**Background**
Eye surgeons work through a microscope over the patient's face. Clinics with several theatres want one that wheels from room to room and needs no work on the ceiling. We sell to eye clinics and hospitals, and plan 450 floor-standing surgical microscopes a year.

**Goals**
- The surgeon floats the microscope over the eye with one hand and lets go; it stays put. It carries up to 9 kg of accessories, from none to all.
- It serves eyes 750 to 1,150 mm above the floor, at least 1,100 mm out from the middle of its foot.
- Hands-free fine work: at least 50 x 50 mm sideways, 60 mm of focus and a 5:1 zoom.
- The view tilts at least 10 degrees either way from vertical.
- An assistant sees the same field in stereo, from the surgeon's left or right.
- If the lamp fails, light is back within 3 s.

**Constraints**
- Focal distance 200 mm, with at least 140 mm free above the eye. Sterile drapes fit a 65 mm mount.
- The foot stays within 1,000 x 1,000 mm, castors at any angle. Parked, it passes a door 2,000 mm high.
- At most 260 kg. It must not tip on a 5 degree slope, loaded and at full reach.
- 230 V mains, at most 350 W. Loss of power must leave everything held.
- IEC 60601-1, and ISO 10936-2 for light hazard. Surfaces are wiped with disinfectant daily.
- Materials, bought parts and assembly: at most 18,000 euros.
- We have a general machine shop, optical benches and electronics assembly. Regular suppliers cover casting, forging, moulding, forming, extrusion, sheet metal, printing, gears, springs, glass and coating.

The designer's answer:

**What hangs over the patient**

I start with masses, as estimates: 18 kg for the head and its fine-positioning unit, 22 kg for the arm, and the brief's 9 kg of accessories. The long reach makes stiffness and tipping the first problems.

I put two vertical swivels on a column: a carrier 400 mm long, then an arm whose links are 687 mm. With the offsets of 48 and 169 mm the head's axis stands 1,304 mm out when the arm is level. Motors on these joints would add gearing, sensors and collision protection at every one, for a move that a hand does in two seconds. The cost aim decides: coarse moves are by hand, and only fine moves are driven.

The height change needs a parallelogram, since a plain hinged arm would tilt the view as it rises. A beam and a parallel link, 65 mm apart, keep the nose upright.

Loaded, the column sees (27 kg x 1.30 m + 22 kg x 0.75 m) x 9.81 = 0.51 kN m. In a steel tube of 108 x 8 that is only 9 MPa, but its bending lowers the head by 1.1 mm. A 76 x 4 tube would survive too, and sag nearly 6 mm, so stiffness sets the size.

Ballast belongs at the floor. The grey iron core holds about 18 dm³, or 130 kg, and carries four castors on a 1,060 mm circle, which uses up the floor limit. With the castors turned inward, the tipping line is 530 x 0.707 - 34 = 341 mm from the column. A 944 mm circle would bring it in to 300 mm, too near for the long reach.

**Weightless from none to 9 kg**

The bare arm and head ask for about 255 N at the nose, and 343 N with 9 kg more. A counterweight 250 mm behind the pivot would need 343 x 0.687 / (0.25 x 9.81) = 96 kg, high up. That breaks the mass limit, so springs it is.

A gas spring inside the beam, with a coil over it, pushes on a nose pin with a lever of about 65 mm. Moving the springs' rear end by 77 mm takes them from about 2.6 to 3.75 kN with the arm level, which is 245 to 355 N at the nose. A knob drives that slider through bevels and a ball screw of 2 mm lead. The peak of 4.2 kN asks about 1.5 N m of the hand. A ball screw would run back, so a backstop holds it.

**Holding without power**

The swivels carry permanent-magnet brakes of 60 N m, which current releases. At full reach on a 5 degree slope the arm asks for 44 N m. Both swivels use the same spindle, 50 x 90 taper bearings and brake, so one set of parts serves both.

The same brake on the lift pivot would hold 60 / 0.687 = 87 N at the nose, under the 88 N of 9 kg out of balance. I use the link's sliding past the beam instead. Four blades on the link run between five linings on the beam, pressed by disc springs: 1,250 N x 8 faces x 0.35 = 3,500 N. At 65 mm that gives 330 N at the nose. A magnet pulls the armature back. Buttons on nose and handgrip free all four brakes.

**The last few millimetres**

X and Y sit above the head, so they move only the 24 kg below. On a 5 degree slope that is 21 N plus friction; each drive gives 50 N at 10 mm/s. Focus lifts about 20 kg, or 196 N; its motor of 0.2 N m gives 285 N through the screw. All three use an M6 x 1 screw in a bronze nut. A ball screw would run easier but need a brake; this thread locks itself. Each stage rides on two profile rails rated 3.72 kN.

Tilt is set once per operation, so a 40:1 worm and a hand knob do it. The lead angle of 4.8 degrees holds the head at rest while friction stays above 0.08; if it creeps under vibration, the knob's shaft needs a brake.

**Two observers, one objective**

Splitting the surgeon's light for the assistant would dim both views. The objective is 53 mm clear, so there is room for three pairs of channels. The assistant's scope swings 180 degrees round the optical axis on a bronze hub, and fixed pick-off prisms feed it on either side.

A lamp in the head would put 100 W beside the surgeon's face. Two halogen lamps go in the arm's rear housing, with a fan and a fibre guide. They turn on one carrier; half a turn at 30 rpm takes 1 s. A slide in the illuminator holds a blue barrier and a retina shield. The slit lamp leans in from behind the objective.

**What 450 a year allows**

The large covers are vacuum formed in 3 mm ABS. Injection moulds for shells about a metre across would weigh heavily on so few. Forming asks for 2 degrees of draft and open shapes, so the carrier and arm covers split into near and far halves. The carrier frame is sand cast in A356, hollow for stiffness. Optical housings are investment cast, then milled where glass or rails sit. Beam and link are sawn from channel; flat plates are laser cut; most lens holders are milled or turned and anodised black.

The harness rises through the arm's hollow spindle, 25 mm in bore. The fibre joins it at the lamps, and both run along the arm and down the 18 mm bore of the head shaft. Stops at 320 and 310 degrees keep them from being twisted off.

Assembly goes upward: base, column, carrier, arm, springs and brake, electronics, covers. The head is built on the bench and enters the nose from below. Lamps change through a door on thumb screws.

**Check against the brief**

- Accessories, 0 to 9 kg: balanced with the arm level by estimate, to be tested. Near the ends of the lift the springs give up to about 20 N less by estimate; the brake covers that, but the hand feels it. If that is too much, softer springs with a longer slider travel are needed, and their pin on the nose must then stand nearer the upright.
- Eye height: met, 628 to 1,346 mm.
- Reach: met, 1,221 mm at 750 mm eye height with the head turned the worst way.
- Fine travel: met, 61 x 61 and 70 mm, driven from a wireless foot panel. Zoom: 5.9:1 calculated, to be tested.
- Tilt: met, 15 and 90 degrees, with the assistant on either side. The handgrip points sideways from the housing of the tilt worm. With him on the surgeon's left, his scope begins 102 mm in front of the tilt axis there; at 15 degrees the grip reaches 37 mm that way, which leaves 65 mm for the fingers round it. A grip that points at the surgeon would meet the scope's arm before 10 degrees with the focus fully raised.
- Assistant: both sides met. At 1x the edge of his field falls to about a quarter of full brightness by estimate; to be tested, and if it is too dark his relay lenses must grow.
- Lamp change: 1 s of turning; detection to be tested.
- Focal distance and drape mount: met, 200 and 65 mm. Free height: met, 163 mm under the slit lamp.
- Foot: met, 988 mm square. Parked height: met, 1,882 mm with the arm lowered.
- Mass: about 230 kg, to be weighed.
- Tipping: to be tested. I estimate 66 kg m holding against 52 tipping. A castor circle of 944 mm would hold with 56, which is thin; the 1,060 mm circle adds 239 kg x 0.041 m = 10 kg m.
- Power: met, about 220 W before supply losses with all brakes released, or 275 of the 350 W at an efficiency of 80%. Held without power: met by all four brakes, the screws and the worm: 60 N m against 44 at the swivels, 330 N against 88 at the lift. The head brake's 4.5 N m hold 27 kg on the slope up to 195 mm off its axis.
- IEC 60601-1, ISO 10936-2 and resistance to disinfectant: to be tested. The safety factors of all that carries the head, and the light on the retina, must be worked out first.
- Cost: not costed; the parts list must be priced against the 18,000 euros before release. Hand-moved joints, shared swivel parts and formed covers serve it.

I accept two more trade-offs. The tubes' prisms are cemented, so they can't be realigned in service. The arm's lower limit sets in steps of 3 degrees.

design.py (build123d, millimetres) builds the pieces and their assembly, and ends with product, the parts list, where each made piece names the folder of its shop programs. Its other words: bodies: what moves as one, the first standing still; joins: how the copies of a body hold; joints: a tree, each at 0 in the pose drawn; stops: copies that meet at the end of a range; loops: pins that close a linkage; couples: gears, screws, belts and cables; followers: pushed along until they touch; springs: their two ends; cables: drawn only; order: each copy with the way it comes from, and how far; show: about six seconds of the product at work; carries: the load of its use; yearly: how many are made in a year; spec: the ratings, loads, sizes and flows of such a product; drives: what moves each axis; tools: tool points with their payload. Part 1 of 7:

FILE: design.py
"""Ophthalmic surgical microscope on a floor stand: two swivels, a sprung parallelogram, head swivel, XY unit, tilt, focus and zoom."""
import math
from collections import defaultdict
from contextlib import contextmanager
from functools import cache
from typing import NamedTuple

from build123d import *


ADD, CUT, KEEP = Mode.ADD, Mode.SUBTRACT, Mode.INTERSECT
PZ, NZ, PX, NX, PY, NY = Rot(0, 0, 0), Rot(180, 0, 0), Rot(0, 90, 0), Rot(0, -90, 0), Rot(-90, 0, 0), Rot(90, 0, 0)  # where z is turned to
SIDES, QUARTERS = ((1, PY), (-1, NY)), ((1, 0), (0, 1), (-1, 0), (0, -1))
PITCH = {3: 0.5, 4: 0.7, 5: 0.8, 6: 1, 8: 1.25, 10: 1.5, 12: 1.75, 16: 2}
CLEAR = {3: 3.4, 4: 4.5, 5: 5.5, 6: 6.6, 8: 9, 10: 11}
CAP_HEAD = {3: 5.5, 4: 7, 5: 8.5, 6: 10, 8: 13, 10: 16}
PAINT = 0.06
CAP, BUTTON, SUNK, GRUB = "ISO4762", "ISO7380", "ISO10642", "ISO4026"


class Screws(NamedTuple):
    """Like screws. Each place is under the head, z outward; grip is what they clamp, sink the depth of their counterbore."""
    kind: str
    d: int
    length: int
    grip: float
    places: list
    sink: float = 0

    def at(self, *frames):
        return self._replace(places=[frame * place for frame in frames for place in self.places])

    def on_paint(self):
        return self._replace(grip=self.grip + PAINT, places=[place * Pos(0, 0, PAINT) for place in self.places])


def ring(count, circle, z, way=PZ, first=0):
    return [Rot(0, 0, first + 360 * k / count) * Pos(circle / 2, 0, z) * way for k in range(count)]


def grid(xs, ys, zs, way=PZ):
    return [Pos(x, y, z) * way for x in xs for y in ys for z in zs]


def frame(origin, x_dir, z_dir):
    return Plane(origin, x_dir, z_dir).location


# ---- Axes. Outlines below are lists of corners (u, v) or (u, v, radius), anticlockwise.
BASE_TURN, CARRIER_TURN, ARM_TURN, LIFT, HEAD_TURN = -8.5, -40, -59, 3, -5
CARRIER_LENGTH, LINK_LENGTH, LINK_GAP, NOSE_LENGTH, NOSE_DROP = 400, 687, 65, 169, 82
COLLAR_Z, CARRIER_Z, ARM_RISE, HEAD_DROP = 800, 1300, 400, 400
PIVOT_X, PIVOT_Z = 48, 46
SWIVEL_RANGE, HEAD_RANGE, LIFT_DOWN, LIFT_UP = 320, 310, -30, 33
XY_TRAVEL, TILT_RANGE, FOCUS_RANGE, ZOOM_TRAVEL = 61, (-90, 15), (-40, 30), 26
WALL, DRAFT, BOND, RIM = 3, 2, 0.1, 0.2  # formed covers, the glue line of their laps, half the seam between two halves

# ---- Base and column
CASTOR_CIRCLE, CASTOR_HEIGHT, CASTOR_D, CASTOR_TRAIL, CASTOR_STEM = 1060, 150, 125, 34, 16
CASTOR_TURNS = (205, 153, -12, -77)
LEG_END, LEG_TIP, LEG_ROOT, LEG_TIP_R, WAIST_R = 583, 47, 99, 51, 150  # at the castors' seats
SHELL_RIM, SHELL_TOP, SHELL_CROWN, SHELL_LEAN, SHELL_EDGE = 80, 232, 3860, 17, 9
CASTOR_ARCH = [(374, 74), (638, 74), (638, 151), (456, 151, 20)]
CORE_BOTTOM, CORE_TOP, CORE_DECK, CORE_SEAT, CORE_BELLY, CORE_PILOT, CORE_RECESS = 84, 186, 193, 195, 325, 90, 6
CORE_POCKET, CORE_CLAMPS = [(100, -48, 12), (266, -22, 12), (266, 22, 12), (100, 48, 12)], ring(4, 700, CORE_DECK)
CORE_POCKET_DEPTH, PAD_CIRCLE, BUMPER_T = 57, 1038, 6
COLUMN_D, COLUMN_WALL, COLUMN_LENGTH, FLANGE_D, FLANGE_T, COLUMN_CAP_T = 108, 8, 1074, 176, 15, 18
FLANGE_SCREWS = Screws(CAP, 10, 35, FLANGE_T, ring(6, 148, FLANGE_T))
COLLAR_D, COLLAR_H, COLLAR_BACK = 126, 150, 66
HANDLE_D, HANDLE_WALL, HANDLE_BEND, HANDLE_BOSS_D, HANDLE_BOSS_L = 25, 2, 55, 30, 120
HANDLE_AT, HANDLE_SLOPE = Pos(0, -80, 117), 7
HANDLE_PATH = [(HANDLE_BOSS_L / 2, 0), (150, 0), (235, 400), (0, 435), (-235, 400), (-150, 0), (-HANDLE_BOSS_L / 2, 0)]
HANDLE_SCREWS = Screws(BUTTON, 8, 25, 14, grid((-18, 18), [0], [-22], NZ))
COLLAR_SCREWS = Screws(SUNK, 8, 20, (COLLAR_D - COLUMN_D) / 2, grid([0], [COLLAR_D / 2], (50, 120), PY))
BRACKET_SCREWS = Screws(SUNK, 6, 20, 12, grid((-22, 22), [COLLAR_BACK + 12], [14], PY))
PEG_D, PEG_HOLE, PEGS = 8, 14, grid((-100, 100), [COLLAR_BACK + 12], [5], PY * Rot(10, 0, 0))  # they point upward
HOOKS, HOOK_D, HOOK_PATH, HOOK_BEND = ring(2, COLLAR_D - 16, 12), 8, [(0, 0), (52, 0), (52, 40)], 16
COLLAR_PLUG, COLLAR_SEAM, SEAM_DEPTH = Pos(0, -COLLAR_D / 2, 76) * NY, (-1.1, 1.1, -2, 70, 1), 0.6

# ---- The two swivels are alike: z runs from the hub's face at the flange to the brake
HUB_D, HUB_L, SPINDLE_D, SPINDLE_BORE, SPINDLE_END, SPINDLE_FLAT, SPINDLE_PILOT, SPINDLE_FOOT = 116, 120, 50, 25, 40, 18, 40, -18
TAPER_OD, TAPER_SEAT, TAPER_T = 90, 89.97, 21.75  # taper roller bearing 30210
STOP_R, STOP_D, STOP_HEIGHT, STOP_ANGLE = 49.5, 10, 14, math.radians(180 - SWIVEL_RANGE / 2)  # the spindle's pin meets a lug of the hub
SPINDLE_STOP, PIN_GRIP = Pos(32, 0, -11) * PX, 0.02  # the holes of the m6 stop pins are reamed this much under size, P7
SPINDLE_SCREWS = Screws(CAP, 8, 20, 5.5, ring(6, 74, -12.5, first=30), 8.5)
BRAKE_SCREWS = Screws(CAP, 5, 45, 36, ring(4, 104, HUB_L + 36, first=45), 6)
BRAKE_D, BRAKE_L, BRAKE_CLAMP = 132, 57, Screws(CAP, 6, 25, 11, [Pos(-27, 10, 50) * PY], 17)  # the armature's slit hub is clamped on, and so has no play
HUBS = (Pos(0, 0, 20), Pos(CARRIER_LENGTH, 0, 358) * NZ)

# ---- Carrier arm
HOOD_HALF, BELLY_HALF, BELLY_EDGE, HOOD_EDGE = 104, 104 - WALL - BOND, 14, 7
HOOD_FORM = [(-384, -150, 20), (-290, -150, 20), (-100, 50, 200), (530, 235, 20), (530, 322, 20), (310, 322, 300), (30, 267, 1500), (-384, 159, 16)]
BELLY_FORM = [(-356, -168, 22), (-68, -176, 30), (82, 36, 260), (350, 135, 500), (530, 150, 22), (530, 315, 22), (100, 225, 300), (-356, 45, 22)]
CARRIER_SEAM = [(-410, -110), (-328, -110), (-150, 82, 450), (249, 219, 2000), (550, 289)]
SEAM_LAP = 10
COLUMN_NOTCH, CONNECTOR_BAY = (-58, 80, 62), (-304, -198, 74)  # from, to, depth from the seam
SLEEVE = ((63, -130), (78, 30))  # the cone round the column: radius, height
DOME = [(95, 298), (94, 323, 25), (72, 362, 90), (46, 392, 6)]
DOME_TOP, DOME_MOUTH, DOME_POST = 392, 96, 30
VENT_START, VENT_SLOPE, VENT_PITCH, VENT_COUNT, VENT_ROWS, VENT_CUTTER, VENT_WIDTH = (-30, -133), 54.7, 33, 5, (72, 79, 86), 32, 4
SIDE_PAD = [(35, 213, 4), (228, 257, 4), (228, 303, 4), (35, 263, 4)]
BELLY_PLUGS = [Pos(481, 7, 193) * Rot(0, 99, 0), Pos(72.8, 7, -26) * Rot(0, 95, 0)]
FRAME_SECTIONS = [(20, 76, 100), (75, 90, 100), (200, 178, 92), (325, 270, 66), (380, 286, 60)]  # x, middle, height
FRAME_WIDTH, FRAME_WALL, FRAME_WINDOWS, FRAME_WINDOW_D, FRAME_CORE_D, LUG_HALF = 96, 7, ((140, 131), (262, 225)), 36, 78, 8
FRAME_LUG = [(-112, 30, 10), (-46, 30, 4), (-46, 130, 4), (-112, 130, 10)]
CHASSIS_T, CHASSIS_BACK, CHASSIS_FLOOR, CHASSIS_WING = 3, -360, -160, 78
CHASSIS_Y = -LUG_HALF - CHASSIS_T
CHASSIS_PANEL, CHASSIS_SCREEN = (-310, -110), (-30, 50)
CHASSIS_SCREWS = Screws(CAP, 6, 14, CHASSIS_T, grid((-100, -76), [CHASSIS_Y], (45, 115), NY))
SUPPLY_AT, LAMP_SUPPLY_AT = Pos(-220, CHASSIS_Y, -75) * NY, Pos(-215, CHASSIS_Y, 60) * NY
SUPPLY_SCREWS = Screws(BUTTON, 4, 8, CHASSIS_T, grid((-70, 70), (-25, 25), [-CHASSIS_T], NZ))
MAIN_BOARD, MOTOR_BOARD, BOARD_T, BOARD_POST = (110, 80), (80, 30), 1.6, 5
MAIN_BOARD_AT = Pos(-215, CHASSIS_Y + 8, 70) * PY
MAIN_BOARD_SCREWS = Screws(BUTTON, 3, 5, BOARD_T, grid((-50, 50), (-35, 35), [BOARD_T]))
MAIN_BOARD_POSTS = [MAIN_BOARD_AT * place * Pos(0, 0, -BOARD_T - 8) for place in MAIN_BOARD_SCREWS.places]
MOTOR_BOARD_SCREWS = Screws(BUTTON, 3, 5, BOARD_T, grid((-35, 35), [0], [BOARD_T]))
INLET_AT, EARTH_AT = Pos(-150, 42, CHASSIS_FLOOR) * NZ, Pos(-285, 58, CHASSIS_FLOOR) * NZ
EARTH_SCREW = Screws(BUTTON, 4, 10, CHASSIS_T, [Pos(-200, 16, CHASSIS_FLOOR) * NZ])
CHASSIS_BUSHES = [Pos(x, -LUG_HALF, z) * PY for x, z in ((-88, -20), (-110, 165))]
VIDEO_AT, CONNECTOR_BASE = grid((-215, -250), [48], [CHASSIS_FLOOR], NZ), 10  # their bases reach through a bay of the belly, so every plug stays outside it
SCREEN_HALF, SCREEN_Z = 62, (-38, 58)
SCREEN_SCREWS = Screws(BUTTON, 4, 8, CHASSIS_T, grid([CHASSIS_BACK + CHASSIS_T], [52], (-18, 12), PX))
HOOD_POSTS = ((-330, 120), (205, 272))  # on the chassis, and on the frame under the side pad
HOOD_SCREWS = [[Screws(kind, 4, 10, WALL, [Pos(x, side * HOOD_HALF, z) * way]).on_paint() for kind, (x, z) in zip((BUTTON, SUNK), HOOD_POSTS)] for side, way in SIDES]
HOOD_LUG, HOOD_POST = [(175, 200), (225, 232), (217, 284, 10), (193, 284, 10)], HOOD_HALF - WALL - LUG_HALF
# Both bellies are screwed from beneath to a foot of the frame and to a bar under the chassis, which so close their seam
BELLY_FOOT, BELLY_BAR = [frame((x0, 0, z0), (x1 - x0, 0, z1 - z0), (z0 - z1, 0, x1 - x0)) * Pos(along, 0, 0) for (x0, z0, _), (x1, z1, _), along in ((*BELLY_FORM[2:4], 190), (*BELLY_FORM[:2], 174))]
BELLY_SCREWS = [Screws(BUTTON, 4, 12, WALL + 0.3, [Rot(side * DRAFT, 0, 0) * Pos(0, side * 10, 0) * NZ]).on_paint() for side, _ in SIDES]
BAR_X, BAR_T = round(BELLY_BAR.position.X), 12
BAR_SCREWS = Screws(BUTTON, 4, 10, CHASSIS_T, grid([BAR_X], (20, 34), [CHASSIS_FLOOR + CHASSIS_T]))
DOME_SCREWS = Screws(BUTTON, 4, 10, WALL + 0.4, [Pos(0, side * 94.9, 306) * way for side, way in SIDES])

# ---- Suspension arm
REAR_HALF, REAR_FRONT_HALF, REAR_EDGE = 62, 52, 8
REAR_FORM = [(-271, -65, 22), (135, 8, 12), (135, 175, 12), (-245, 182, 22), (-262, 70, 600)]
REAR_FRONT = [(96, -20), (107, 80, 500), (102, 200)]
REAR_NOTCHES = [((-80, -45), (45, 15), 54), ((20, -45), (150, 30), 47), ((-30, 160), (150, 200), 47)]  # corners and depth: dome, beam below and above
REAR_SLOPE, REAR_VENT_AT = -10.2, (-110, -36)
REAR_VENTS = [(-8 * k, y, 12) for k in range(6) for y in (14, 36)] + [(-85 - 7 * k, 25, 36) for k in range(7)]  # along, across, length
REAR_SCREWS = [Screws(BUTTON, 6, 16, WALL, grid([-38], [side * REAR_HALF], (46, 161), way)).on_paint() for side, way in SIDES]
TONGUE_HALF, BLOCK_BACK, BLOCK_FOOT_D = 23.7, -50, 92
PIVOT_BLOCK = [(BLOCK_BACK, -4), (44, -4), (66, 22, 10), (62, 125, 13), (22, 125, 13), (17, 24, 8), (-26, 24, 8), (-26, 140), (-34, 170, 4), (BLOCK_BACK, 170, 4)]
PIN_D, CLAMP_PIN_D, BUSH_WALL, LIFT_STOP_R, LIFT_STOP_D = 10, 16, 1, 20, 8
# Each pivot has two PTFE-faced thrust washers in spot faces of its tongue, picked in steps of 0.05 so that no side play is left
WASHER_T, WASHER_D = 1.5, {PIN_D: 20, CLAMP_PIN_D: 30}
BEAM_HALF, BEAM_WALL, BEAM_FLOOR, BEAM_TOP, LINK_HALF, LINK_WALL, FLOOR_BACK, ROOF_BACK = 30, 6, -42, 28, 14, 5, 48, (32, 285)
BEAM_INNER = BEAM_HALF - BEAM_WALL
# A channel, screwed over link and spring with thread locker, closes the beam to a box of 66 x 129
LID_ENDS, LID_V, LID_WALL, LID_NOTCH = (90, 610), (12, 87), 3, (206, 256, 0, 24, 7)
LID_SCREWS = Screws(BUTTON, 5, 8, LID_WALL, [Pos(u, side * (BEAM_HALF + LID_WALL), 20) * way for side, way in SIDES for u in (100, 190, 280, 360, 440, 520, 600)])
# Lower limit: an arm on the lift's pivot, whose tail keeps its nose up against a pin of the beam. The black knob locks it to the pivot block
# through two serrated discs, in steps of 3 degrees, against a shoulder of the pin. The beam then rises freely, but sinks no further
LIMIT_ARM = [(0, -39, 40), (66, -22, 5), (66, -4, 2), (36, -4, 5), (36, 28, 25), (-56, 52, 10), (-76, 17, 10), (-76, -5, 5), (-30, -36, 15)]
LIMIT_Y, LIMIT_T, LIMIT_PIN, LIMIT_PIN_D, LIMIT_PIN_L = BEAM_HALF + 1, 6, Pos(55, 0, 0) * PY, 12, 70
LIMIT_PIN_Y = LIMIT_Y + LIMIT_T - 0.5 - LIMIT_PIN_L
LOCK_D, LOCK_BORE, LOCK_T, LOCK_PEG_D, LOCK_PEGS = 64, 14, 4, 8, ring(3, 50, 0)
LOCK_PEG_HOLE = 8.3  # the pegs are bedded in epoxy, which takes up the scatter of their places
LOCK_Y, TORQUE_PIN_D, TORQUE_ARM, TORQUE_ANGLE = LIMIT_Y + LIMIT_T + 2 * LOCK_T, 12, 89, 165
PIN_FLAT, CLAMP_KNOB_Y = 7.3, 65
CLAMP_PIN_GRUB = Screws(GRUB, 5, 10, 0, [Pos(PIVOT_X + PIN_FLAT + 10, 0, PIVOT_Z) * PX])
SKIRT_HALF = 40.5
ROOF_HALF = SKIRT_HALF + BOND + WALL
SKIRT_FORM = [(5, -60.8, 12), (712, -60.8, 12), (712, 120, 12), (5, 120, 12)]
ROOF_FORM = [(-35, -25, 14), (712, -25, 14), (712, 106, 14), (380, 134, 4000), (-35, 133, 14)]
BEAM_SEAM = [(35, 0), (362, 154, 740), (682, 18)]
SKIRT_TRIM = [(35, -40), (84, -70), (663, -70), (682, -30)] + [(u, v + SEAM_LAP, *r) for u, v, *r in BEAM_SEAM[::-1]]
ROOF_TRIM, ROOF_NOTCH = BEAM_SEAM + [(682, 60), (652, 145), (-8, 145)], (632, 95, 125)  # the hose leaves through the notch
SKIRT_SCREWS = [Screws(BUTTON, 4, 8, WALL + 0.4, grid((190, 520), [side * 18], [-60.4], NZ)) for side, _ in SIDES]
STRIP, STRIP_AT, STRIP_GROOVE = (252, 24, 1), (424, -29), (-52, -49.5)
FLANK_SCREWS = [Screws(BUTTON, 6, 16, SKIRT_HALF - BEAM_HALF, [Pos(STRIP_AT[0], side * SKIRT_HALF, -4) * way]).on_paint() for side, way in SIDES]
FLANK_SPIGOT = 8.9  # the spacer reaches through the skirt, so the screw clamps metal
GEARBOX, GEAR_SHAFT, GEAR_FLAT = 30, 8, 3
GEARBOX_HOLES = [Pos(s * 10, -GEARBOX / 2, s * 10) * NY for s in (1, -1)]
TRIM_U, TRIM_KNOB_D, SLIDER_U, EYE_V = 225, 74, 310, 30
# Against the spring's 4 kN at most the knob takes 1.5 N m; 38 turns run the slider through. A backstop keeps the spring from turning it
TRIM_SCREW_D, TRIM_LEAD, TRIM_JOURNAL, TRIM_BEARING, BALL_NUT_D, BALL_NUT_L, BACKSTOP_D = 16, 2, 10, (28, 37), 25, 32, 22  # thrust ball bearing 51100
BALL_NUT_GRUB = Screws(GRUB, 3, 4, 0, [Pos(-6, BALL_NUT_D / 2 + 3.98, 0) * PY])
BACKSTOP_SCREWS = Screws(BUTTON, 3, 8, 3, grid([0], (-16, 16), [BEAM_HALF + 3]))
SLIDER_ENDS, SLIDER_BACK, SLIDER_FRONT, SLIDER_HALF = (300, 377), -22, 98, 18
GUIDE_V, GUIDE_D, GUIDE_END, GUIDE_BUSH_L = -23.5, 16, 12, 15
REAR_U, END_U = SLIDER_ENDS[0] + SLIDER_BACK - TRIM_U, SLIDER_ENDS[1] + SLIDER_FRONT - TRIM_U
TRIM_BOX_SCREWS = Screws(BUTTON, 4, 20, 15, [Pos(0, -15, 0) * hole for hole in GEARBOX_HOLES])
THRUST_SCREWS = Screws(BUTTON, 6, 16, BEAM_WALL, [Pos(22, side * BEAM_HALF, v) * way for side, way in SIDES for v in (-22, 12)])
END_SCREWS = Screws(BUTTON, 6, 16, BEAM_WALL, [Pos(END_U + 6, side * BEAM_HALF, GUIDE_V) * way for side, way in SIDES])
# A gas spring and a coil spring over it share the load; the coil's 9.7 N/mm give the slider its range. Their pin on the nose lies 18 degrees
# behind the upright, which cancels their rise over the lift.
# Between the slider's ends they carry 244 to 352 N at the nose: the bare head and arm weigh 255 N there, and 343 N with 9 kg of accessories
SPRING_LENGTH, SPRING_STROKE, SPRING_PIN, GAS_TUBE_L = 410, 150, Pos(-20, 0, 63), 205
EYE_L, EYE_HALF, COIL_D, COIL_WIRE, COIL_TURNS, COIL_FREE, COIL_FLANGE, COIL_SEAT_T = 20, 7, 42.5, 6, 28, 378, 3, 5
CLEVIS_HALF = EYE_HALF + 0.4
# Lift brake: four blades hang from the link between five linings on the beam. Disc springs press the armature onto them with 1250 N: at a friction of 0.35
# that holds 3500 N, or 330 N at the nose, where 9 kg out of balance ask for 90. The coil's 720 ampere turns pull the armature back with 1500 N
CALIPER_U, MAGNET_AT, MAGNET_T, AIR_GAP, ARMATURE_T, LINING_T, BLADE_T, BLADES, ANVIL_T = 126, Pos(0, -4, 16) * PY, 19, 0.3, 6, 1.6, 1, 4, 8
MAGNET_Y, MAGNET_V = tuple(MAGNET_AT.position)[1:]
MAGNET_HALF, MAGNET_TOP, MAGNET_COIL, DISC_SPRINGS = 46, 50, (44, 62, 12), (9.2, 18, 1, 10)  # inner, outer and depth; inner, outer, thickness and count
LININGS = [MAGNET_Y + AIR_GAP + ARMATURE_T + k * (LINING_T + BLADE_T) for k in range(BLADES + 1)]
ANVIL_Y, STACK_L, BRAKE_POST_D, BRAKE_POST_U, BRAKE_POST_V = LININGS[-1] + LINING_T, 11, 14, (-36, 36), -12
BRAKE_POSTS = grid(BRAKE_POST_U, [MAGNET_Y], [BRAKE_POST_V], PY)
BRAKE_JAW = [(-47, -23, 10), (47, -23, 10), (47, -3, 10), (12, 24, 8), (-12, 24, 8), (-47, -3, 10)]
BRAKE_BLADE = [(-MAGNET_HALF, -46, 4), (0, -59, 60), (MAGNET_HALF, -46, 4), (MAGNET_HALF, 8.5, 3), (-MAGNET_HALF, 8.5, 3)]
ANVIL_SCREWS = Screws(SUNK, 8, 40, ANVIL_Y + ANVIL_T - MAGNET_Y, grid(BRAKE_POST_U, [ANVIL_Y + ANVIL_T], [BRAKE_POST_V], PY))
BLADE_BOLTS = Screws(CAP, 6, 25, LININGS[-1] - LININGS[0] - LINING_T, grid((-36, 36), [LININGS[-1]], [2.5], PY))
CALIPER_SCREWS = Screws(BUTTON, 6, 16, BEAM_WALL, grid((-24, -8, 8, 24), [MAGNET_Y - MAGNET_T / 2], [BEAM_FLOOR], NZ))
BLADE_SCREWS = Screws(BUTTON, 6, 16, LINK_WALL, grid((-24, -8, 8, 24), [-6], [LINK_HALF]))
LAMP_Z, LAMP_R, LAMP_X, LAMP_D, LAMP_SHEET = 97, 29, -80, 50, 1.5  # MR16 lamps
LAMP_SEAT, LAMP_NIB, LAMP_SPRING_T, LAMP_PINS, LAMP_ROOF = 5.9, 3.2, 0.8, ring(2, 6.35, 38), 160  # the rim's locating nib, and the pins of the GZ6.35 base
LAMP_SCREWS = Screws(BUTTON, 3, 8, LAMP_SPRING_T, grid((-4.5, 4.5), (-23, 23), [8 + LAMP_SPRING_T]))
LAMP_GRUB = Screws(GRUB, 3, 8, 0, [Pos(0, 9, 3) * PY])
CHANGER_GRUB = Screws(GRUB, 4, 16, 0, [Pos(-38, 24, LAMP_Z) * PY])
LAMP_TRAY_SCREWS = Screws(BUTTON, 4, 10, LAMP_SHEET, grid([BLOCK_BACK - LAMP_SHEET], (-14, 14), (25, 146), NX))
FAN_AT, FAN = Pos(-195, 0, LAMP_SHEET), 80
FAN_SCREWS = Screws(BUTTON, 4, 10, LAMP_SHEET, grid((-35.75, 35.75), (-35.75, 35.75), [-LAMP_SHEET], NZ))
CUTOUT_AT, TRAY_BUSH = Pos(-104, 0, LAMP_ROOF), Pos(BLOCK_BACK - LAMP_SHEET, -33, 20) * NX  # the cut-out sits on the heat shield, right over the lamp in use
RELAY_AT = Pos(-140, 0, LAMP_SHEET)
CURRENT_SENSOR_AT = Pos(-132, 18, LAMP_ROOF)
CHANGER_STOP_R, CHANGER_STOP_D = 16, 5  # a pin of the carrier meets a post at each end of its half turn
CHANGER_PIN = Pos(0, -CHANGER_STOP_R, 6) * NZ
CHANGER_POSTS = [Pos(BLOCK_BACK + 8, 0, LAMP_Z) * NX * Rot(0, 0, side * (90 + 2 * math.degrees(math.asin(CHANGER_STOP_D / 2 / CHANGER_STOP_R)))) * Pos(CHANGER_STOP_R, 0, 0) for side in (-1, 1)]
LAMP_HATCH, DOOR_LAP, DOOR_T, INSERT_D = (-180, -70, 15, 130, 12), 16, 1.5, 5.6  # a door on thumb screws in the far cover
DOOR_SCREWS = grid((LAMP_HATCH[0] - DOOR_LAP / 2, LAMP_HATCH[1] + DOOR_LAP / 2), [-REAR_HALF], [sum(LAMP_HATCH[2:4]) / 2], NY)
CUTOUT_SCREWS, RELAY_SCREWS = [Screws(BUTTON, 3, 6, LAMP_SHEET + 2, grid([0], (-y, y), [-LAMP_SHEET], NZ)) for y in (12, 19)]
FERRULE_D, FERRULE_L, FILTER_LIP, FILTER_T = 8, 34, 1, 2
SOCKET_GRUB = Screws(GRUB, 3, 4, 0, [Pos(0, FERRULE_D / 2 + 3.98, 32) * PY])

# ---- Nose and head swivel
BARREL_D, BARREL_Z, NOSE_WEB, NOSE_HALF, NOSE_CHEEK_T = 88, (-66, 24), 26, 45, 5
NOSE_TONGUE = [(-18, -12, 10), (40, -44), (58, -44), (58, 20), (12, 79, 12), (-32, 79, 13), (-32, 52, 10), (-18, 34, 10)]
NOSE_COVER, NOSE_EDGE = [(-22, -69, 7), (68, -69, 5), (68, 9, 10), (7, 111, 7), (-26, 110, 7), (-31, 22, 400)], 4.5
# The two halves meet in a sloping front, a top and a chin. The arm's roof passes over that top, its walls in two slots beside it
NOSE_FRONT = [(64.9, 8.3), (72, 8.3), (72, 97), (-20, 97), (-20, 94), (13.7, 94, 3)]
NOSE_CHIN, NOSE_SLOT_Z, NOSE_HOSE_X, NOSE_POST, HOSE_WAY = (14, -66.3), 65, 10, (37, 43), 24
NOSE_SCREWS = [Screws(SUNK, 4, 12, NOSE_CHEEK_T, [Pos(x, side * (NOSE_HALF + NOSE_CHEEK_T), z) * way for x, z in (NOSE_POST, (59, -43))]) for side, way in SIDES]
RELEASE_AT, NOSE_CHEEK_HOLE, NOSE_PORT = grid((49, 19, 1), [NOSE_HALF + NOSE_CHEEK_T], [-20], PY)
NOSE_PORT_SCREW = Screws(BUTTON, 6, 8, NOSE_CHEEK_T, [NOSE_PORT]).on_paint()
NOSE_HOLE = Pos(84, 0, -32) * PY
HEAD_AXIS = Pos(NOSE_LENGTH, 0, -NOSE_DROP)
HEAD_SWUNG = HEAD_TURN - (BASE_TURN - 90 + CARRIER_TURN + ARM_TURN)
SHAFT_D, SHAFT_BORE, HEAD_BUSH_D, HEAD_BUSH_Z, HEAD_BRAKE_D, HEAD_STOP_R, THRUST_Z = 30, 18, 34, (48, 80), 62, 38, 92  # each bush is pressed in flush
HEAD_BRAKE_SCREWS = Screws(CAP, 3, 30, 24, ring(3, 53, 24, NZ, 0), 4)
HEAD_BUSH_L, HEAD_KEY_SIZE, HEAD_KEY = 12, (8, 7), frame((SHAFT_D / 2 - 4, 0, 38.5), (0, 1, 0), (1, 0, 0))
# The shaft's journal runs on through the needle bearing and centres its cage and washers; the ring's counterbore reaches over its end
THRUST_T, RING_L, RING_PILOT = 4, 13, 3
HEAD_THREAD = THRUST_Z + THRUST_T + RING_PILOT + 1, THRUST_Z + THRUST_T + RING_L
LEAD_SLOT, LEAD_Z = (NOSE_LENGTH - 37, NOSE_LENGTH, -4, 4), -52  # the brake's lead slides up this slot to its cross hole
HEAD_STOP = Rot(0, 0, -HEAD_SWUNG) * Pos(HEAD_STOP_R, 0, 9)
DRAG_AT = Rot(0, 0, 132) * Pos(0, 0, 75) * PX
SAFETY_SCREW = Screws(GRUB, 5, 30, 0, [Pos(0, -42.5, 67) * NY])  # stands 2.5 deep in the shaft's groove, clear of its floor

# ---- XY unit. A stage is two rails, and a drive between them: z along its screw, its own plate at -x
XY_SIZE, XY_CORNER, XY_TOP, XY_RIM, XY_BOTTOM = 214, 75, 12, -51.8, -67
# The dish is screwed round the neck and travels with it, close under a floor whose mouth it keeps covered
FLOOR_POST, FLOOR_T, FLOOR_MOUTH, DISH_RIM, DISH_CUFF, DISH_TRIM = 55, 3, (-64, 64, -60, 60, 28), -55.6, -80, 8
XY_BORES, XY_WINDOW = (24, 46, 30), Pos(-8.5, 0, 0)  # the light guide's way through the three plates; it bends to no less than R 30
PLATE_T, STAGE_GAP, RAIL_H, RAIL_L = 6, 21, 13, 120
X_FACE = XY_TOP - WALL - PLATE_T
Y_FACE = X_FACE - STAGE_GAP - PLATE_T
NECK_TOP, NECK_STEP, NECK_BOTTOM, NECK_D, NECK_WAIST = Y_FACE - STAGE_GAP - PLATE_T, -68, -90, 66, 54
MOTOR_D, MOTOR_L, MOTOR_FACE, SCREW_D, BEARING_Z, BEARING_SEAT = 16, 52, -65, 6, -51, 13  # ball bearing 686
X_RAILS = [frame((0, y, X_FACE), (1, 0, 0), (0, 0, -1)) for y in (-55, 55)]
Y_RAILS = [frame((x, 0, Y_FACE), (0, 1, 0), (0, 0, -1)) for x in (48, -48)]
XY_NUT = 17  # the nuts stand this far along their screws when the unit is centred
X_DRIVE = frame((21, 24, X_FACE - STAGE_GAP / 2), (0, 0, -1), (1, 0, 0))
Y_DRIVE = frame((18, 21, Y_FACE - STAGE_GAP / 2), (0, 0, -1), (0, 1, 0))
RAIL_SCREWS = Screws(CAP, 3, 8, 3.5, grid((-50, -25, 25, 50), [0], [3.5]), 4.5)
CARRIAGE_SCREWS = Screws(CAP, 3, 12, 9, grid((-10, 10), (-10, 10), [RAIL_H + 9]), 5)
DRIVE_SCREWS = Screws(CAP, 3, 20, 15, grid([4.5], (-11.5, 11.5), [-58], PX), 5)
NUT_SCREWS = Screws(SUNK, 3, 12, PLATE_T, grid([STAGE_GAP / 2 + PLATE_T], (-7, 7), [0], PX))
MOTOR_GRUB, SHAFT_GRUB = Screws(GRUB, 3, 8, 0, [Pos(0, 16, -71) * PY]), Screws(GRUB, 3, 3, 0, [Pos(4, 0, -59) * PX])
RETAINER_SCREWS = Screws(BUTTON, 3, 6, 2, grid([0], (-11.5, 11.5), [BEARING_Z + 7]))
NUT_L, OVERTRAVEL, SENSOR_SCREW = 12, 0.5, Screws(BUTTON, 3, 6, 2.5, [Pos(-8, 11, 0) * PX])
NUT_BACK, FLAG_T, FLAG_HALF = -6, 1, 7.5  # a steel flag on the nut passes the sensors at 1.0
PAD_L, STAGE_STOP_D, STAGE_STOP_Y, STAGE_STOP_TOP, STOP_BEYOND = 47, 5, 9.5, 16, 1.5  # past the sensors, the carriages' pads meet pins beside the rails
XY_STOP_L, FOCUS_STOP_L, FOCUS_TRAVEL = 22, 24, FOCUS_RANGE[1] - FOCUS_RANGE[0]
SHAFT_SCREWS = Screws(SUNK, 5, 12, PLATE_T, ring(4, 60, X_FACE, NZ, 45))
XY_COVER_SCREWS = Screws(BUTTON, 3, 8, WALL, grid((-68, 68), (-68, 68), [XY_TOP])).on_paint()
FLOOR_SCREWS = Screws(SUNK, 4, 10, FLOOR_T, grid((-45, -34), (80, -80), [X_FACE - FLOOR_POST - FLOOR_T], NZ))
DISH_SCREWS = Screws(BUTTON, 3, 8, WALL + 0.3, [Rot(0, 0, turn) * Pos(0, NECK_D / 2 + WALL + 0.3, DISH_CUFF + 5) * PY for turn in (-25, 25)])
XY_BOARD_AT = Pos(0, -25.5, X_FACE - BOARD_POST) * NZ
RESET_AT = Pos(0, -XY_SIZE / 2 + 0.75, -27) * Rot(90 - DRAFT, 0, 0)
NECK_SCREWS = Screws(SUNK, 5, 55, NECK_TOP + PLATE_T - NECK_BOTTOM, ring(4, 44, NECK_TOP + PLATE_T, first=45))

# ---- Cranked carrier and tilt gear
CRANK_SIDE = [(-192, 44, 20), (-122, -25, 10), (-40, -25, 35), (-40, 95, 30), (-132, 182, 25), (-35, 268, 30), (33, 292, 6), (33, 310), (-79, 310, 10), (-197, 212, 40)]
CRANK_BACK = [(-29, 178), (67, 163, 8), (67, -30), (102, -30), (102, 224), (31, 254, 8), (31, 315), (-29, 315)]
CRANK_LEFT, CRANK_INNER, CRANK_FLOOR, CRANK_RIGHT, GEAR_LID_T, NECK_LID_T = -29, 67, 71, 102, 6, 2
GEAR_POCKET = [(-186, 45, 8), (-118, -19, 8), (-70, -19, 8), (-46, 5, 8), (-46, 88, 8), (-140, 165, 8), (-150, 195, 8), (-186, 195, 8)]
NECK_POCKET = [(-189, 186, 4), (-138, 186, 4), (-38, 274, 10), (12, 290, 3), (12, 298, 3), (-80, 298, 8), (-189, 205, 4)]
GEAR_LID_SCREWS = Screws(SUNK, 4, 16, GEAR_LID_T, [Pos(CRANK_RIGHT + GEAR_LID_T, y, z) * PX for y, z in ((-57, -10), (-82, 126), (-170, 206), (-148, 12))])
NECK_LID_SCREWS = Screws(BUTTON, 3, 8, NECK_LID_T, [Pos(CRANK_LEFT - NECK_LID_T, y, z) * NX for y, z in ((27, 301), (-60, 304), (-150, 243))])
TILT_Y, TILT_Z, WORM_X, TILT_KNOB_Y, TILT_KNOB_D = -88, 23, 86, -164, 56
MODULE, WHEEL_TEETH, WHEEL_WIDTH, WHEEL_HUB_D, WORM_D, WORM_SPAN, BACKLASH = 1.5, 40, 14, 26, 18, (62, 90), 0.15  # 40 : 1, lead angle 4.8 degrees
TILT_BOX = frame((WORM_X, TILT_KNOB_Y, TILT_Z + (MODULE * WHEEL_TEETH + WORM_D) / 2), (0, 1, 0), (0, 0, -1))
TILT_BOX_SCREWS = Screws(SUNK, 4, 10, 4, [Pos(0, -4, 0) * hole for hole in GEARBOX_HOLES])
WORM_BLOCK_SCREWS = Screws(SUNK, 4, 10, 4, grid([102], [-19], (-14, -3), NY))
TILT_AXIS, TRUNNION_D, TRUNNION_END = Pos(0, TILT_Y, TILT_Z) * PX, 20, 12
# Two things keep the trunnion in, each by itself: a washer screwed on its end, and a screw of the shut-in wheel that stands in a hole of the shaft
TRUNNION_TIP, END_WASHER_D, END_WASHER_T = CRANK_RIGHT + GEAR_LID_T + 0.15, 22, 3
END_WASHER_SCREW = Screws(SUNK, 4, 10, END_WASHER_T, [Pos(0, 0, TRUNNION_TIP + END_WASHER_T)])
WHEEL_SCREW_AT, WHEEL_SCREW_FLOOR = Pos(0, 0, 97.5) * PX, 4
WHEEL_SCREW, WHEEL_SCREW_PLUG = [Screws(GRUB, d, length, 0, [WHEEL_SCREW_AT * Pos(0, 0, r)]) for d, length, r in ((4, 8, WHEEL_SCREW_FLOOR + 8), (5, 5, TILT_Z - CRANK_SIDE[1][1]))]
TILT_STOP_R, TILT_STOP_D, TILT_LUG_D = 20, 6, 12  # a pin in the wheel meets two lugs of the carrier
TILT_LUGS = [TILT_AXIS * Rot(0, 0, end + side * 2 * math.degrees(math.asin((TILT_STOP_D + TILT_LUG_D) / 4 / TILT_STOP_R))) * Pos(TILT_STOP_R, 0, 0) for side, end in zip((-1, 1), TILT_RANGE)]
# The surgeon's handgrip, with a button in its end that frees the four brakes
GRIP_AT, GRIP_L, GRIP_D, GRIP_BORE, GRIP_SOCKET, GRIP_STUD, GRIP_THREAD, GRIP_WAY = Pos(CRANK_RIGHT + GEAR_LID_T, -82, 90) * PX, 84, 28, 6.5, 20, 7, (12, 0.75), Pos(0, -160, 189.5) * PX
CRANK_SEAM, GEAR_LID_EDGE = (44, 45), 3
HOSE_D, CRANK_HOSE, BODY_HOSE = 22, Pos(2, -196.5, 196) * NY, Pos(3, -137, 22) * NY

# ---- Microscope
BODY_HALF, BODY_BACK, BODY_FLOOR, BODY_DECK, BODY_STEP, BODY_TOP, BODY_EDGE = 56, -58, -43, 72, 10, 125, 9
CAP_PLAN, CAP_PLINTH, CAP_TOP, CAP_EDGE = [(-52, -57, 16), (52, -57, 16), (52, 9, 16), (-52, 9, 16)], 4, 153, 10
# The focus cover: a rounded back over a raked apron, with a pod for the sockets and a panel that swells toward the hose
BACK_Y, BACK_EDGE, APRON_Z, APRON_Y, APRON_R, POD_X, POD_Y, POD_EDGE, PANEL_X, PANEL_Y = -128, 14, -12, -117, 24, (-53, -23), -134, 7, (-20, 26), -137
BACK_SIDE = [(BACK_Y, -90, 20), (0, -90, 20), (0, 131, 20), (-90, 131, 30), (BACK_Y, 110, 20)]
POD_SIDE = [(-110, -40, 8), (-68, -40, 8), (-68, 137, 10), (POD_Y, 134, 22), (POD_Y, APRON_Z, 8)]
PANEL_SIDE = [(-118, -8, 5), (-118, 104, 5), (BACK_Y - 1, 104, 5), (PANEL_Y, 40, 150), (PANEL_Y, 5, 5)]
BACK_SEAMS = [(27, 42, 1, 2.5), (27, 42, 96, 97.5)]
OPTIC_Y, STEREO_BASE, ZOOM_LENS_D, OPTICS_T, OBJECTIVE_D, OBJECTIVE_THREAD = 46, 22, 16, 5, 65, 60  # 65: the drapes' standard mount
LOWER_TOP, LOWER_BOTTOM = BODY_FLOOR - OPTICS_T, -87
LOWER_ROWS = [(LOWER_BOTTOM, 45, -109, 16), (-82, 48.5, -112, 19), (-72, 52, -114, 21), (LOWER_TOP, BODY_HALF, APRON_Y, APRON_R)]  # z, half width, back, corner
VIEWER = (36, -120, -55, -129)  # half width, back, front, bottom
# The slit lamp is aimed at the middle of the field: an LED, a condenser, a foil with three slits and a lens of f 18, which throws one of them 11 times as large.
# The two knobs push the foil's rod to and fro, to choose a slit and to move it over the eye. A set screw stands just clear of the rod's flat
FIELD, SLIT_EXIT, SLIT_D, SLIT_L, SLIT_LENS, SLIT_CONDENSER, SLIT_LED_D = Vector(0, OPTIC_Y, -292), Vector(0, -66, -120), 16, 32, (9, -3.7), (6, -24), 8
SLIT_WIDTHS, SLIT_HEIGHT, SLIT_PITCH, FOIL_Z, FOIL_T, SLIT_ROD_Y, SLIT_ROD_D, SLIT_ROD_FLAT = (0.2, 0.3, 0.4), 1.2, 3, -22, 0.2, 23, 8, 3
SLIT_ROD, SLIT_BEARING, SLIT_SEAL, LED_DRIVER_AT = Pos(0, SLIT_ROD_Y, FOIL_Z - SLIT_ROD_FLAT) * NX, 30, (5.3, 1.5), Pos(24, -90, LOWER_BOTTOM + 4)
SLIT_WAY, SLIT_STOP, SLIT_LED_SEAT, FOIL_SLOT = (7.5, FOIL_Z + 3), 2.5, 1.5 - SLIT_L, (-2.5, FOIL_Z - 0.3, FOIL_Z + FOIL_T + 0.3)
SLIT_GRUB = Screws(GRUB, 3, 12, 0, [Pos(SLIT_BEARING - 2, SLIT_ROD_Y, FOIL_Z + 12.05)], 8)
SLIT_AT, SLIT_RECESS = frame(SLIT_EXIT, (1, 0, 0), FIELD - SLIT_EXIT), (-14, 22, -121, -107, 3)
BLANKING_SCREWS = [Screws(BUTTON, 3, 5, 0, places).on_paint() for places in (grid((-22, 22), [VIEWER[1]], [-96], NY), [Pos(-53.4, -88, -66) * Rot(0, -102, 0)])]
ASSISTANT_X, ASSISTANT_D, ASSISTANT_TOP, ASSISTANT_ARM_TOP, ASSISTANT_EDGE, ASSISTANT_FACE = -134, 68, 66, -10, 9, -BODY_HALF - 0.3
ASSISTANT_BULGE = [(BODY_FLOOR, 56), (-20, 55.3), (0, 54.4), (26, 52), (44, 47.8), (57, 42), (ASSISTANT_TOP, 35)]  # z, and the reach from its axis
ASSISTANT_ARM = [(ASSISTANT_FACE, -26, 4), (ASSISTANT_FACE, 78, 4), (-98, 78, 12), (-98, ASSISTANT_D / 2, 8)]
CHIN_AT, CHIN_T = frame((-154, 0, BODY_FLOOR), (0, 1, 0), (-43, 0, -34)), 4
CHIN_SCREWS = Screws(SUNK, 3, 10, CHIN_T, [CHIN_AT * Pos(side * 21, -13, 0) for side, _ in SIDES])
# The assistant's scope swings round the optical axis, under the surgeon's tube, from his one side to the other. The greased ring of its foot runs on a bronze hub
# under the optics plate, and a thumb screw clamps it against the plate's round edge
SWING_AXIS, SWING, FOOT_T, FOOT_EDGE, SWING_BORE, SWING_D, SWING_FLANGE, SWING_WEB = Pos(0, OPTIC_Y, 0), 180, 9.5, 3, 78, 92, (100, 2.5), 24
FOOT_Z = BODY_FLOOR - FOOT_T
HUB_SCREWS = Screws(SUNK, 3, 12, LOWER_TOP - FOOT_Z + SWING_FLANGE[1], [Rot(0, 0, turn) * Pos(43, 0, FOOT_Z - SWING_FLANGE[1]) * NZ for turn in (-30, 30, 90, 150, 210)])
SWING_CLAMP, SWING_CLAMP_L = Pos(-BODY_HALF, OPTIC_Y, -46) * NX, 45
# The assistant has two channels of his own through the objective, for each side; prisms send them out through windows. Rhomboids bring them to his tube's spacing, and a Galilean drum
# of f 56 and -35 gives 0.63, 1 and 1.6 times
PRISM, ASSISTANT_CHANNELS = 16, ((27, -60, -STEREO_BASE / 2), (65, -77, STEREO_BASE / 2))  # y over the objective, x of the rhomboid, y under the tube
DRUM_AT, DRUM_D, DRUM_HALF, DRUM_LENS_D, DRUM_SEAT, DETENT_R = Pos(ASSISTANT_X, 0, -10) * PY, 30, 25, 14, 9, 10
# Two like lenses relay each channel's pupil from the objective to the drum; a roof pentaprism takes back their inversion. The second pair rides on a slide,
# which the knob under the plate shifts by an eccentric pin: the assistant's fine focus, 13 up or down in the field
ASSISTANT_F, ASSISTANT_LENS_T, ASSISTANT_Z, GLASS_INDEX = 56, 3, BODY_FLOOR + PRISM / 2, 1.517
RELAY_SEATS = [Pos(-2 * PRISM - 2 * ASSISTANT_F + (ASSISTANT_LENS_T + PRISM + y - under) / GLASS_INDEX, under, ASSISTANT_Z) * NX for y, _, under in ASSISTANT_CHANNELS]
PICK_OFFS = [Pos(0, y, ASSISTANT_Z) * Rot(0, 0, turn) * Pos(PRISM / 2 + 0.05, 0, 0) for y, _, _ in ASSISTANT_CHANNELS for turn in (0, 180)]
PORT_D, PORT_T, PORTS = 12.5, 2, [Pos(0, y, ASSISTANT_Z) * way * Pos(0, 0, x) for (y, _, _), x in zip(ASSISTANT_CHANNELS, (53, 48)) for way in (PX, NX)]
TUNNEL_HALF, TUNNEL_TOP, RELAY_SLIDE, RELAY_WAY, ECCENTRIC, ECCENTRIC_D, ECCENTRIC_COLLAR = 19.5, -15, (-119, -96), (-127, -87), 1, 8, (12, 1.5)
# The two knobs of the bulge turn the drum through spur gears, which run between its two channels
CHANGER_MODULE, CHANGER_TEETH, CHANGER_WIDTH, CHANGER_RISE, CHANGER_SHAFT_D, BULGE_HALF = 1.5, (36, 20), 4, 45, 8, 27
ASSISTANT_SHAFT = Pos(DRUM_AT.position + Vector(-CHANGER_MODULE * sum(CHANGER_TEETH) / 2, 0, 0).rotate(Axis.Y, CHANGER_RISE))
PINION_GRUB = Screws(GRUB, 3, 4, 0, [Pos(CHANGER_SHAFT_D / 2 + 3.5, 0, 7) * PX])
FOCUS_RAILS = [frame((x, BODY_BACK, 28), (0, 0, 1), (0, -1, 0)) for x in (-32, 32)]
FOCUS_DRIVE = frame((0, BODY_BACK - STAGE_GAP / 2, 9), (0, -1, 0), (0, 0, -1))
FOCUS_OFF, FOCUS_NUT = sum(FOCUS_RANGE) / 2, 6
TRUNNION_SCREWS = Screws(CAP, 5, 20, 10, grid((-32, 32), [TILT_Y - 7], [TILT_Z], NY), 4)
ZOOM_WALL_Y, ZOOM_RODS, LENS_STOP = (-23, -15), grid((-26.5, 26.5), [OPTIC_Y], [LOWER_TOP]), 14.5
# Zoom: five lenses, 21 apart, give 0.41 to 2.41 times. The crank's pin lifts the upper negative lens, and its cam slot the lower one,
# by just so much that the image stays in focus
ZOOM_LENSES, ZOOM_F = [-47 + 21 * k for k in range(5)], (90, -24.4, 29.4, -24.4, 90)
ZOOM_CELL, MIDDLE_BRIDGE, ZOOM_CARRIAGE, TOP_BRIDGE = [(z - below, z + above) for z, (below, above) in zip(ZOOM_LENSES[1:], ((2, 3), (3, 5), (1, 4), (2, 5)))]
ZOOM_SLEEVE_D, ZOOM_SLEEVE_L, ZOOM_SPACER, ZOOM_REACH = 7, 25, MIDDLE_BRIDGE[0] - BODY_FLOOR, ZOOM_TRAVEL / 2 + OVERTRAVEL
ZOOM_SCREWS = Screws(CAP, 4, 90, TOP_BRIDGE[1] - BODY_FLOOR, grid((-12, 12), [78], [TOP_BRIDGE[1]]))
# A crank lifts the carriage beside its left sleeve. The gearmotor turns it from one end and the knob from the other, so it can be set by hand
ZOOM_Y, ZOOM_Z, ZOOM_CRANK, ZOOM_MOTOR, ZOOM_ARM, ZOOM_BLADE = 24, 45, 20, 27, (36, 47), (5, 3)
ZOOM_AXIS, ZOOM_SWING = Pos(0, ZOOM_Y, ZOOM_Z) * NX, math.degrees(math.asin(ZOOM_TRAVEL / 2 / ZOOM_CRANK))
ZOOM_FOLLOWER, ZOOM_CAM_T, ZOOM_SLOT, ZOOM_PLAY = Pos(-24, 38.5, 10) * NX, 4, 3.04, 0.3  # the cell's weight keeps its pin on the cam's lower flank; the play lies above
ZOOM_CAM = [(-29, -11, 5), (6, -6, 5), (6, 6, 10), (2.7, ZOOM_CRANK + 1.8, 3), (-26, 51, 5), (-41, 34, 20), (-41, 10, 20)]
ZOOM_MOTOR_GRUB, ZOOM_CRANK_GRUB = [Screws(GRUB, 3, 4, 0, [Pos(r + 4, 0, ZOOM_MOTOR + z) * PX]) for r, z in ((MOTOR_D / 2 - 0.02, -7), (1, 6))]
ZOOM_KNOB_SCREW = Screws(CAP, 3, 25, 19.5, [Pos(0, 0, 63.5)], 4)
CHANNELS = grid((-STEREO_BASE / 2, STEREO_BASE / 2), [OPTIC_Y], [0])
HEAD_BOARD_AT = Pos(0, ZOOM_WALL_Y[0] - BOARD_POST, 15) * NY
ZOOM_WALL_SCREWS = Screws(SUNK, 4, 12, OPTICS_T, grid((-6, 34), [sum(ZOOM_WALL_Y) / 2], [LOWER_TOP], NZ))
BODY_SCREWS = Screws(SUNK, 4, 12, OPTICS_T, grid((-48, 48), [-46], [LOWER_TOP], NZ) + grid((-29, 29), [85], [LOWER_TOP], NZ))
BACK_SCREWS = Screws(SUNK, 4, 10, OPTICS_T, grid((-36, 36), (-102, -68), [LOWER_TOP], NZ))
ASSISTANT_SCREWS = Screws(SUNK, 3, 16, FOOT_T, [Pos(x, y, FOOT_Z) * NZ for x, y in ((ASSISTANT_X, -28.5), (ASSISTANT_X, 28.5), (-85, -21.5), (-64, 39.5))])
LOWER_SCREWS = Screws(CAP, 4, 40, 35, grid((-38, 38), (-40, -5.5), [LOWER_BOTTOM + 4], NZ), 4)
ILLUMINATOR_SCREWS = Screws(CAP, 3, 35, 31, grid((-17, 17), [-28], [LOWER_TOP - 31], NZ))
LIGHT_AXIS = Pos(0, 0, LOWER_TOP - 15.5) * PY
ILLUMINATOR_HALF, COLLECTOR_Y, STOP_Y, RELAY_Y = 22, -29, -16, 4
ILLUMINATOR_GRUB = Screws(GRUB, 3, 12, 0, [Pos(0, COLLECTOR_Y - 7, LOWER_TOP - 31.48) * NZ])
# A plate at 45 degrees sends the light down the surgeon's channels; the assistant's pass before and behind it. What goes through it dies in a black glass,
# which is turned so that its own reflection falls on the holder's black cheek
SPLITTER, TRAP, TRAP_TURN, HOLDER_H, HOLDER_INNER, HOLDER_ROOF = (52, 30, 1), (20, 20, 2), 30, 26, 19, 4
SPLITTER_AT, TRAP_AT = Pos(0, OPTIC_Y, LIGHT_AXIS.position.Z) * Rot(-45, 0, 0), Pos(0, 75, LIGHT_AXIS.position.Z) * Rot(0, 0, TRAP_TURN) * PY

HOLDER_PLAN = [(-26, 34), (26, 34), (26, 74, 8), (13, 82.5, 8), (-13, 82.5, 8), (-26, 74, 8)]
HOLDER_SCREWS = Screws(CAP, 3, 30, HOLDER_H, grid((-22.5, 22.5), [66], [LOWER_TOP - HOLDER_H], NZ))
# The relay lens and the objective throw the slide's stop onto the eye, 8 times as large. Its three windows: clear, blue barrier, retina shield
SLIDE_T, SLIDE_FLOOR, SLIDE_STEP, FIELD_STOP, SLIDE_GLASS_D = 6, LOWER_TOP - 23, 10, 7, 8
SLIDE_WINDOWS = [LIGHT_AXIS * Pos(-k * SLIDE_STEP, 0, STOP_Y) for k in range(3)]
SLIDE_DETENT, SLIDE_KNOB_AT = Pos(12, STOP_Y, SLIDE_FLOOR), SLIDE_WINDOWS[0] * PX
VIEWER_SCREWS = Screws(BUTTON, 4, 10, 4, grid((-28, 28), [-66], [LOWER_BOTTOM + 4]))
CAP_SCREWS = Screws(BUTTON, 3, 10, 4, grid((-38, 38), [-23], [BODY_TOP - 4], NZ))
# The camera's light leaves the right channel above the zoom, and rises behind it through a lens of f 90 and a rhomboid
CAMERA_Y, CAMERA_OFFSET, RISE_Y = -22.5, 38, ZOOM_WALL_Y[1] + PRISM / 2
CAMERA_AT, RISE_X = Pos(0, CAMERA_Y, BODY_TOP) * Rot(0, 0, 90), math.sqrt(CAMERA_OFFSET ** 2 - (RISE_Y - CAMERA_Y) ** 2)
BODY_BUSH, CAMERA_BUSH = Pos(30, BODY_BACK, 105) * NY, Pos(24, -38, BODY_TOP)
CAMERA_SCREWS = Screws(BUTTON, 3, 8, 4, grid((-15, 15), [0], [-4], NZ))
# Each small knob sits on a shaft of 4, with a set screw on its flat
KNOB_SHAFT, KNOB_FLAT, KNOB_BORE_L, KNOB_SPOT = 4, 1.5, 10, 23
KNOB_GRUB = Screws(GRUB, 3, 3, 0, [Pos(KNOB_FLAT + 3, 0, 5) * PX], 8)
# Three turn potentiometers: the lamp's brightness on the body, the camera's gain on the focus cover, the slit's brightness on the lower housing.
# Each is screwed into its wall from inside, where these places lie
POT_THREAD, POT_BUSH_L, POT_KNOB_Z = (7, 0.75), 4, 6
BODY_KNOB_AT = Pos(4 - BODY_HALF, 41, 2) * NX
BACK_KNOB_AT, LOWER_KNOB_AT = Pos(3 - BODY_HALF, -70, 96) * NX, Pos(-48.5, -54, -66) * NX
PLATE_KNOB_AT = Pos(-108, 0, FOOT_Z) * NZ
BACK_SOCKETS = grid([sum(POD_X) / 2], [POD_Y], (54, 78, 96), NY)

# ---- Binocular tube: z up from its seat, y toward the observer
TUBES = (Pos(0, OPTIC_Y, BODY_DECK), Pos(ASSISTANT_X, 0, ASSISTANT_TOP) * Rot(0, 0, 90))
TUBE_HALF, TUBE_TOP, EYE_PIVOT = 33, 68, (17, 72)
# The ring's 60 degree dovetail is set in off centre and slid back under the seat's lip; the coned screw draws it down, and a pin keys it
SEAT_D, SEAT_SHIFT, DOVETAIL_Z, DOVETAIL_SLOPE = 46, 2.5, (-8, -2), math.tan(math.radians(30))
DOVETAIL_R, SEAT_PIN = SEAT_D / 2 - SEAT_SHIFT, Pos(0, -28, -5.5)
SEAT_SCREWS = {"Tube clamp screw": 35, "Short clamp screw": 20}
SEAT_SCREW_AT = Pos(0, DOVETAIL_R + 2 * DOVETAIL_SLOPE, DOVETAIL_Z[1] - 2) * PY
# Each channel: a roof prism, which erects the image; the lens of f 170; out along the lower hinge, through a Porro prism in the link, in along
# the upper hinge; up through the pivot and the rhomboid. Gears make both hinges turn alike, so the image stays upright as the tube tilts
HINGE_MODULE, HINGE_TEETH, HINGE_BACKLASH, HINGE_RISE, TUBE_TILT = 1, 32, 0.06, 45, 110
HINGE_SPAN, KNUCKLE_R, KNUCKLE_HALF, HINGE_SEAT_D, HINGE_D, LIGHT_BORE = HINGE_MODULE * HINGE_TEETH, 15.5, 29.5, 19, 22, 15
HINGE_LINK = Pos(0, EYE_PIVOT[1], 47) * Rot(HINGE_RISE, 0, 0) * Pos(0, -HINGE_SPAN / 2, 0)
LOWER_HINGE, UPPER_HINGE = [(HINGE_LINK * Pos(0, end * HINGE_SPAN / 2, 0)).position for end in (-1, 1)]
HINGE_SEAT, LINK_PLATE, HINGE_GEAR, PORRO_X, LINK_COVER_X, LINK_R, LINK_EDGE = EYE_PIVOT[0] + PRISM / 2 + 0.1, (30, 33), (33.6, 36.6), 37, 56, 20, 9
LINK_DOME = ((38, HINGE_SPAN, LINK_R), (LINK_COVER_X, 22, 15))  # the cover narrows: x, span, radius
LINK_PINS, LINK_PIN_D, LINK_PIN_L, HINGE_STOP_R = grid([0], [0], (-15, 15), PX), 5, 65, 17  # the pins are tight in the right plate, and the left one floats on them
HINGE_PRESS = 0.2  # the wave washers are drawn so far into the plates that they press on
HINGE_STOP, ROOF_REACH = Pos(LOWER_HINGE) * Pos(KNUCKLE_HALF - 5, -HINGE_STOP_R, 0) * PX, 13
TUBE_SIDE, TUBE_EDGE = [(-33, 3), (28, 3), (28, 28, 12), (42, 52, 16), (10, 71, 20), (-33, 71, 35)], 12
TUBE_ROOM = [(-28, 14, 3), (-17, 14, 3), (-17, 38, 5), (18, 38, 3), (18, 60, 3), (9, 66, 9), (-28, 66, 31)]
TUBE_BOSS, SHELL_DOWELS = Pos(0, 26, 47) * PX, [Pos(0, y, z) * PX for y, z in ((-22, 8), (30, 37))]
SHELL_SCREW = Screws(CAP, 4, 40, 32, [TUBE_BOSS * Pos(0, 0, 32)], 5)
CARRIER_SIDE = [(84, 35), (92, TUBE_TOP), (36, TUBE_TOP), (36, 58, 2), (56.5, 58, 6.5), (56.5, 31.5, KNUCKLE_R), (80, 31.5, 4)]
CARRIER_FRONT = frame((0, *CARRIER_SIDE[0]), (1, 0, 0), (0, TUBE_TOP - CARRIER_SIDE[0][1], CARRIER_SIDE[0][0] - CARRIER_SIDE[1][0]))
RING_SCREWS = Screws(SUNK, 3, 8, 3, grid((-20, 20), (-20, 20), [0], NZ))
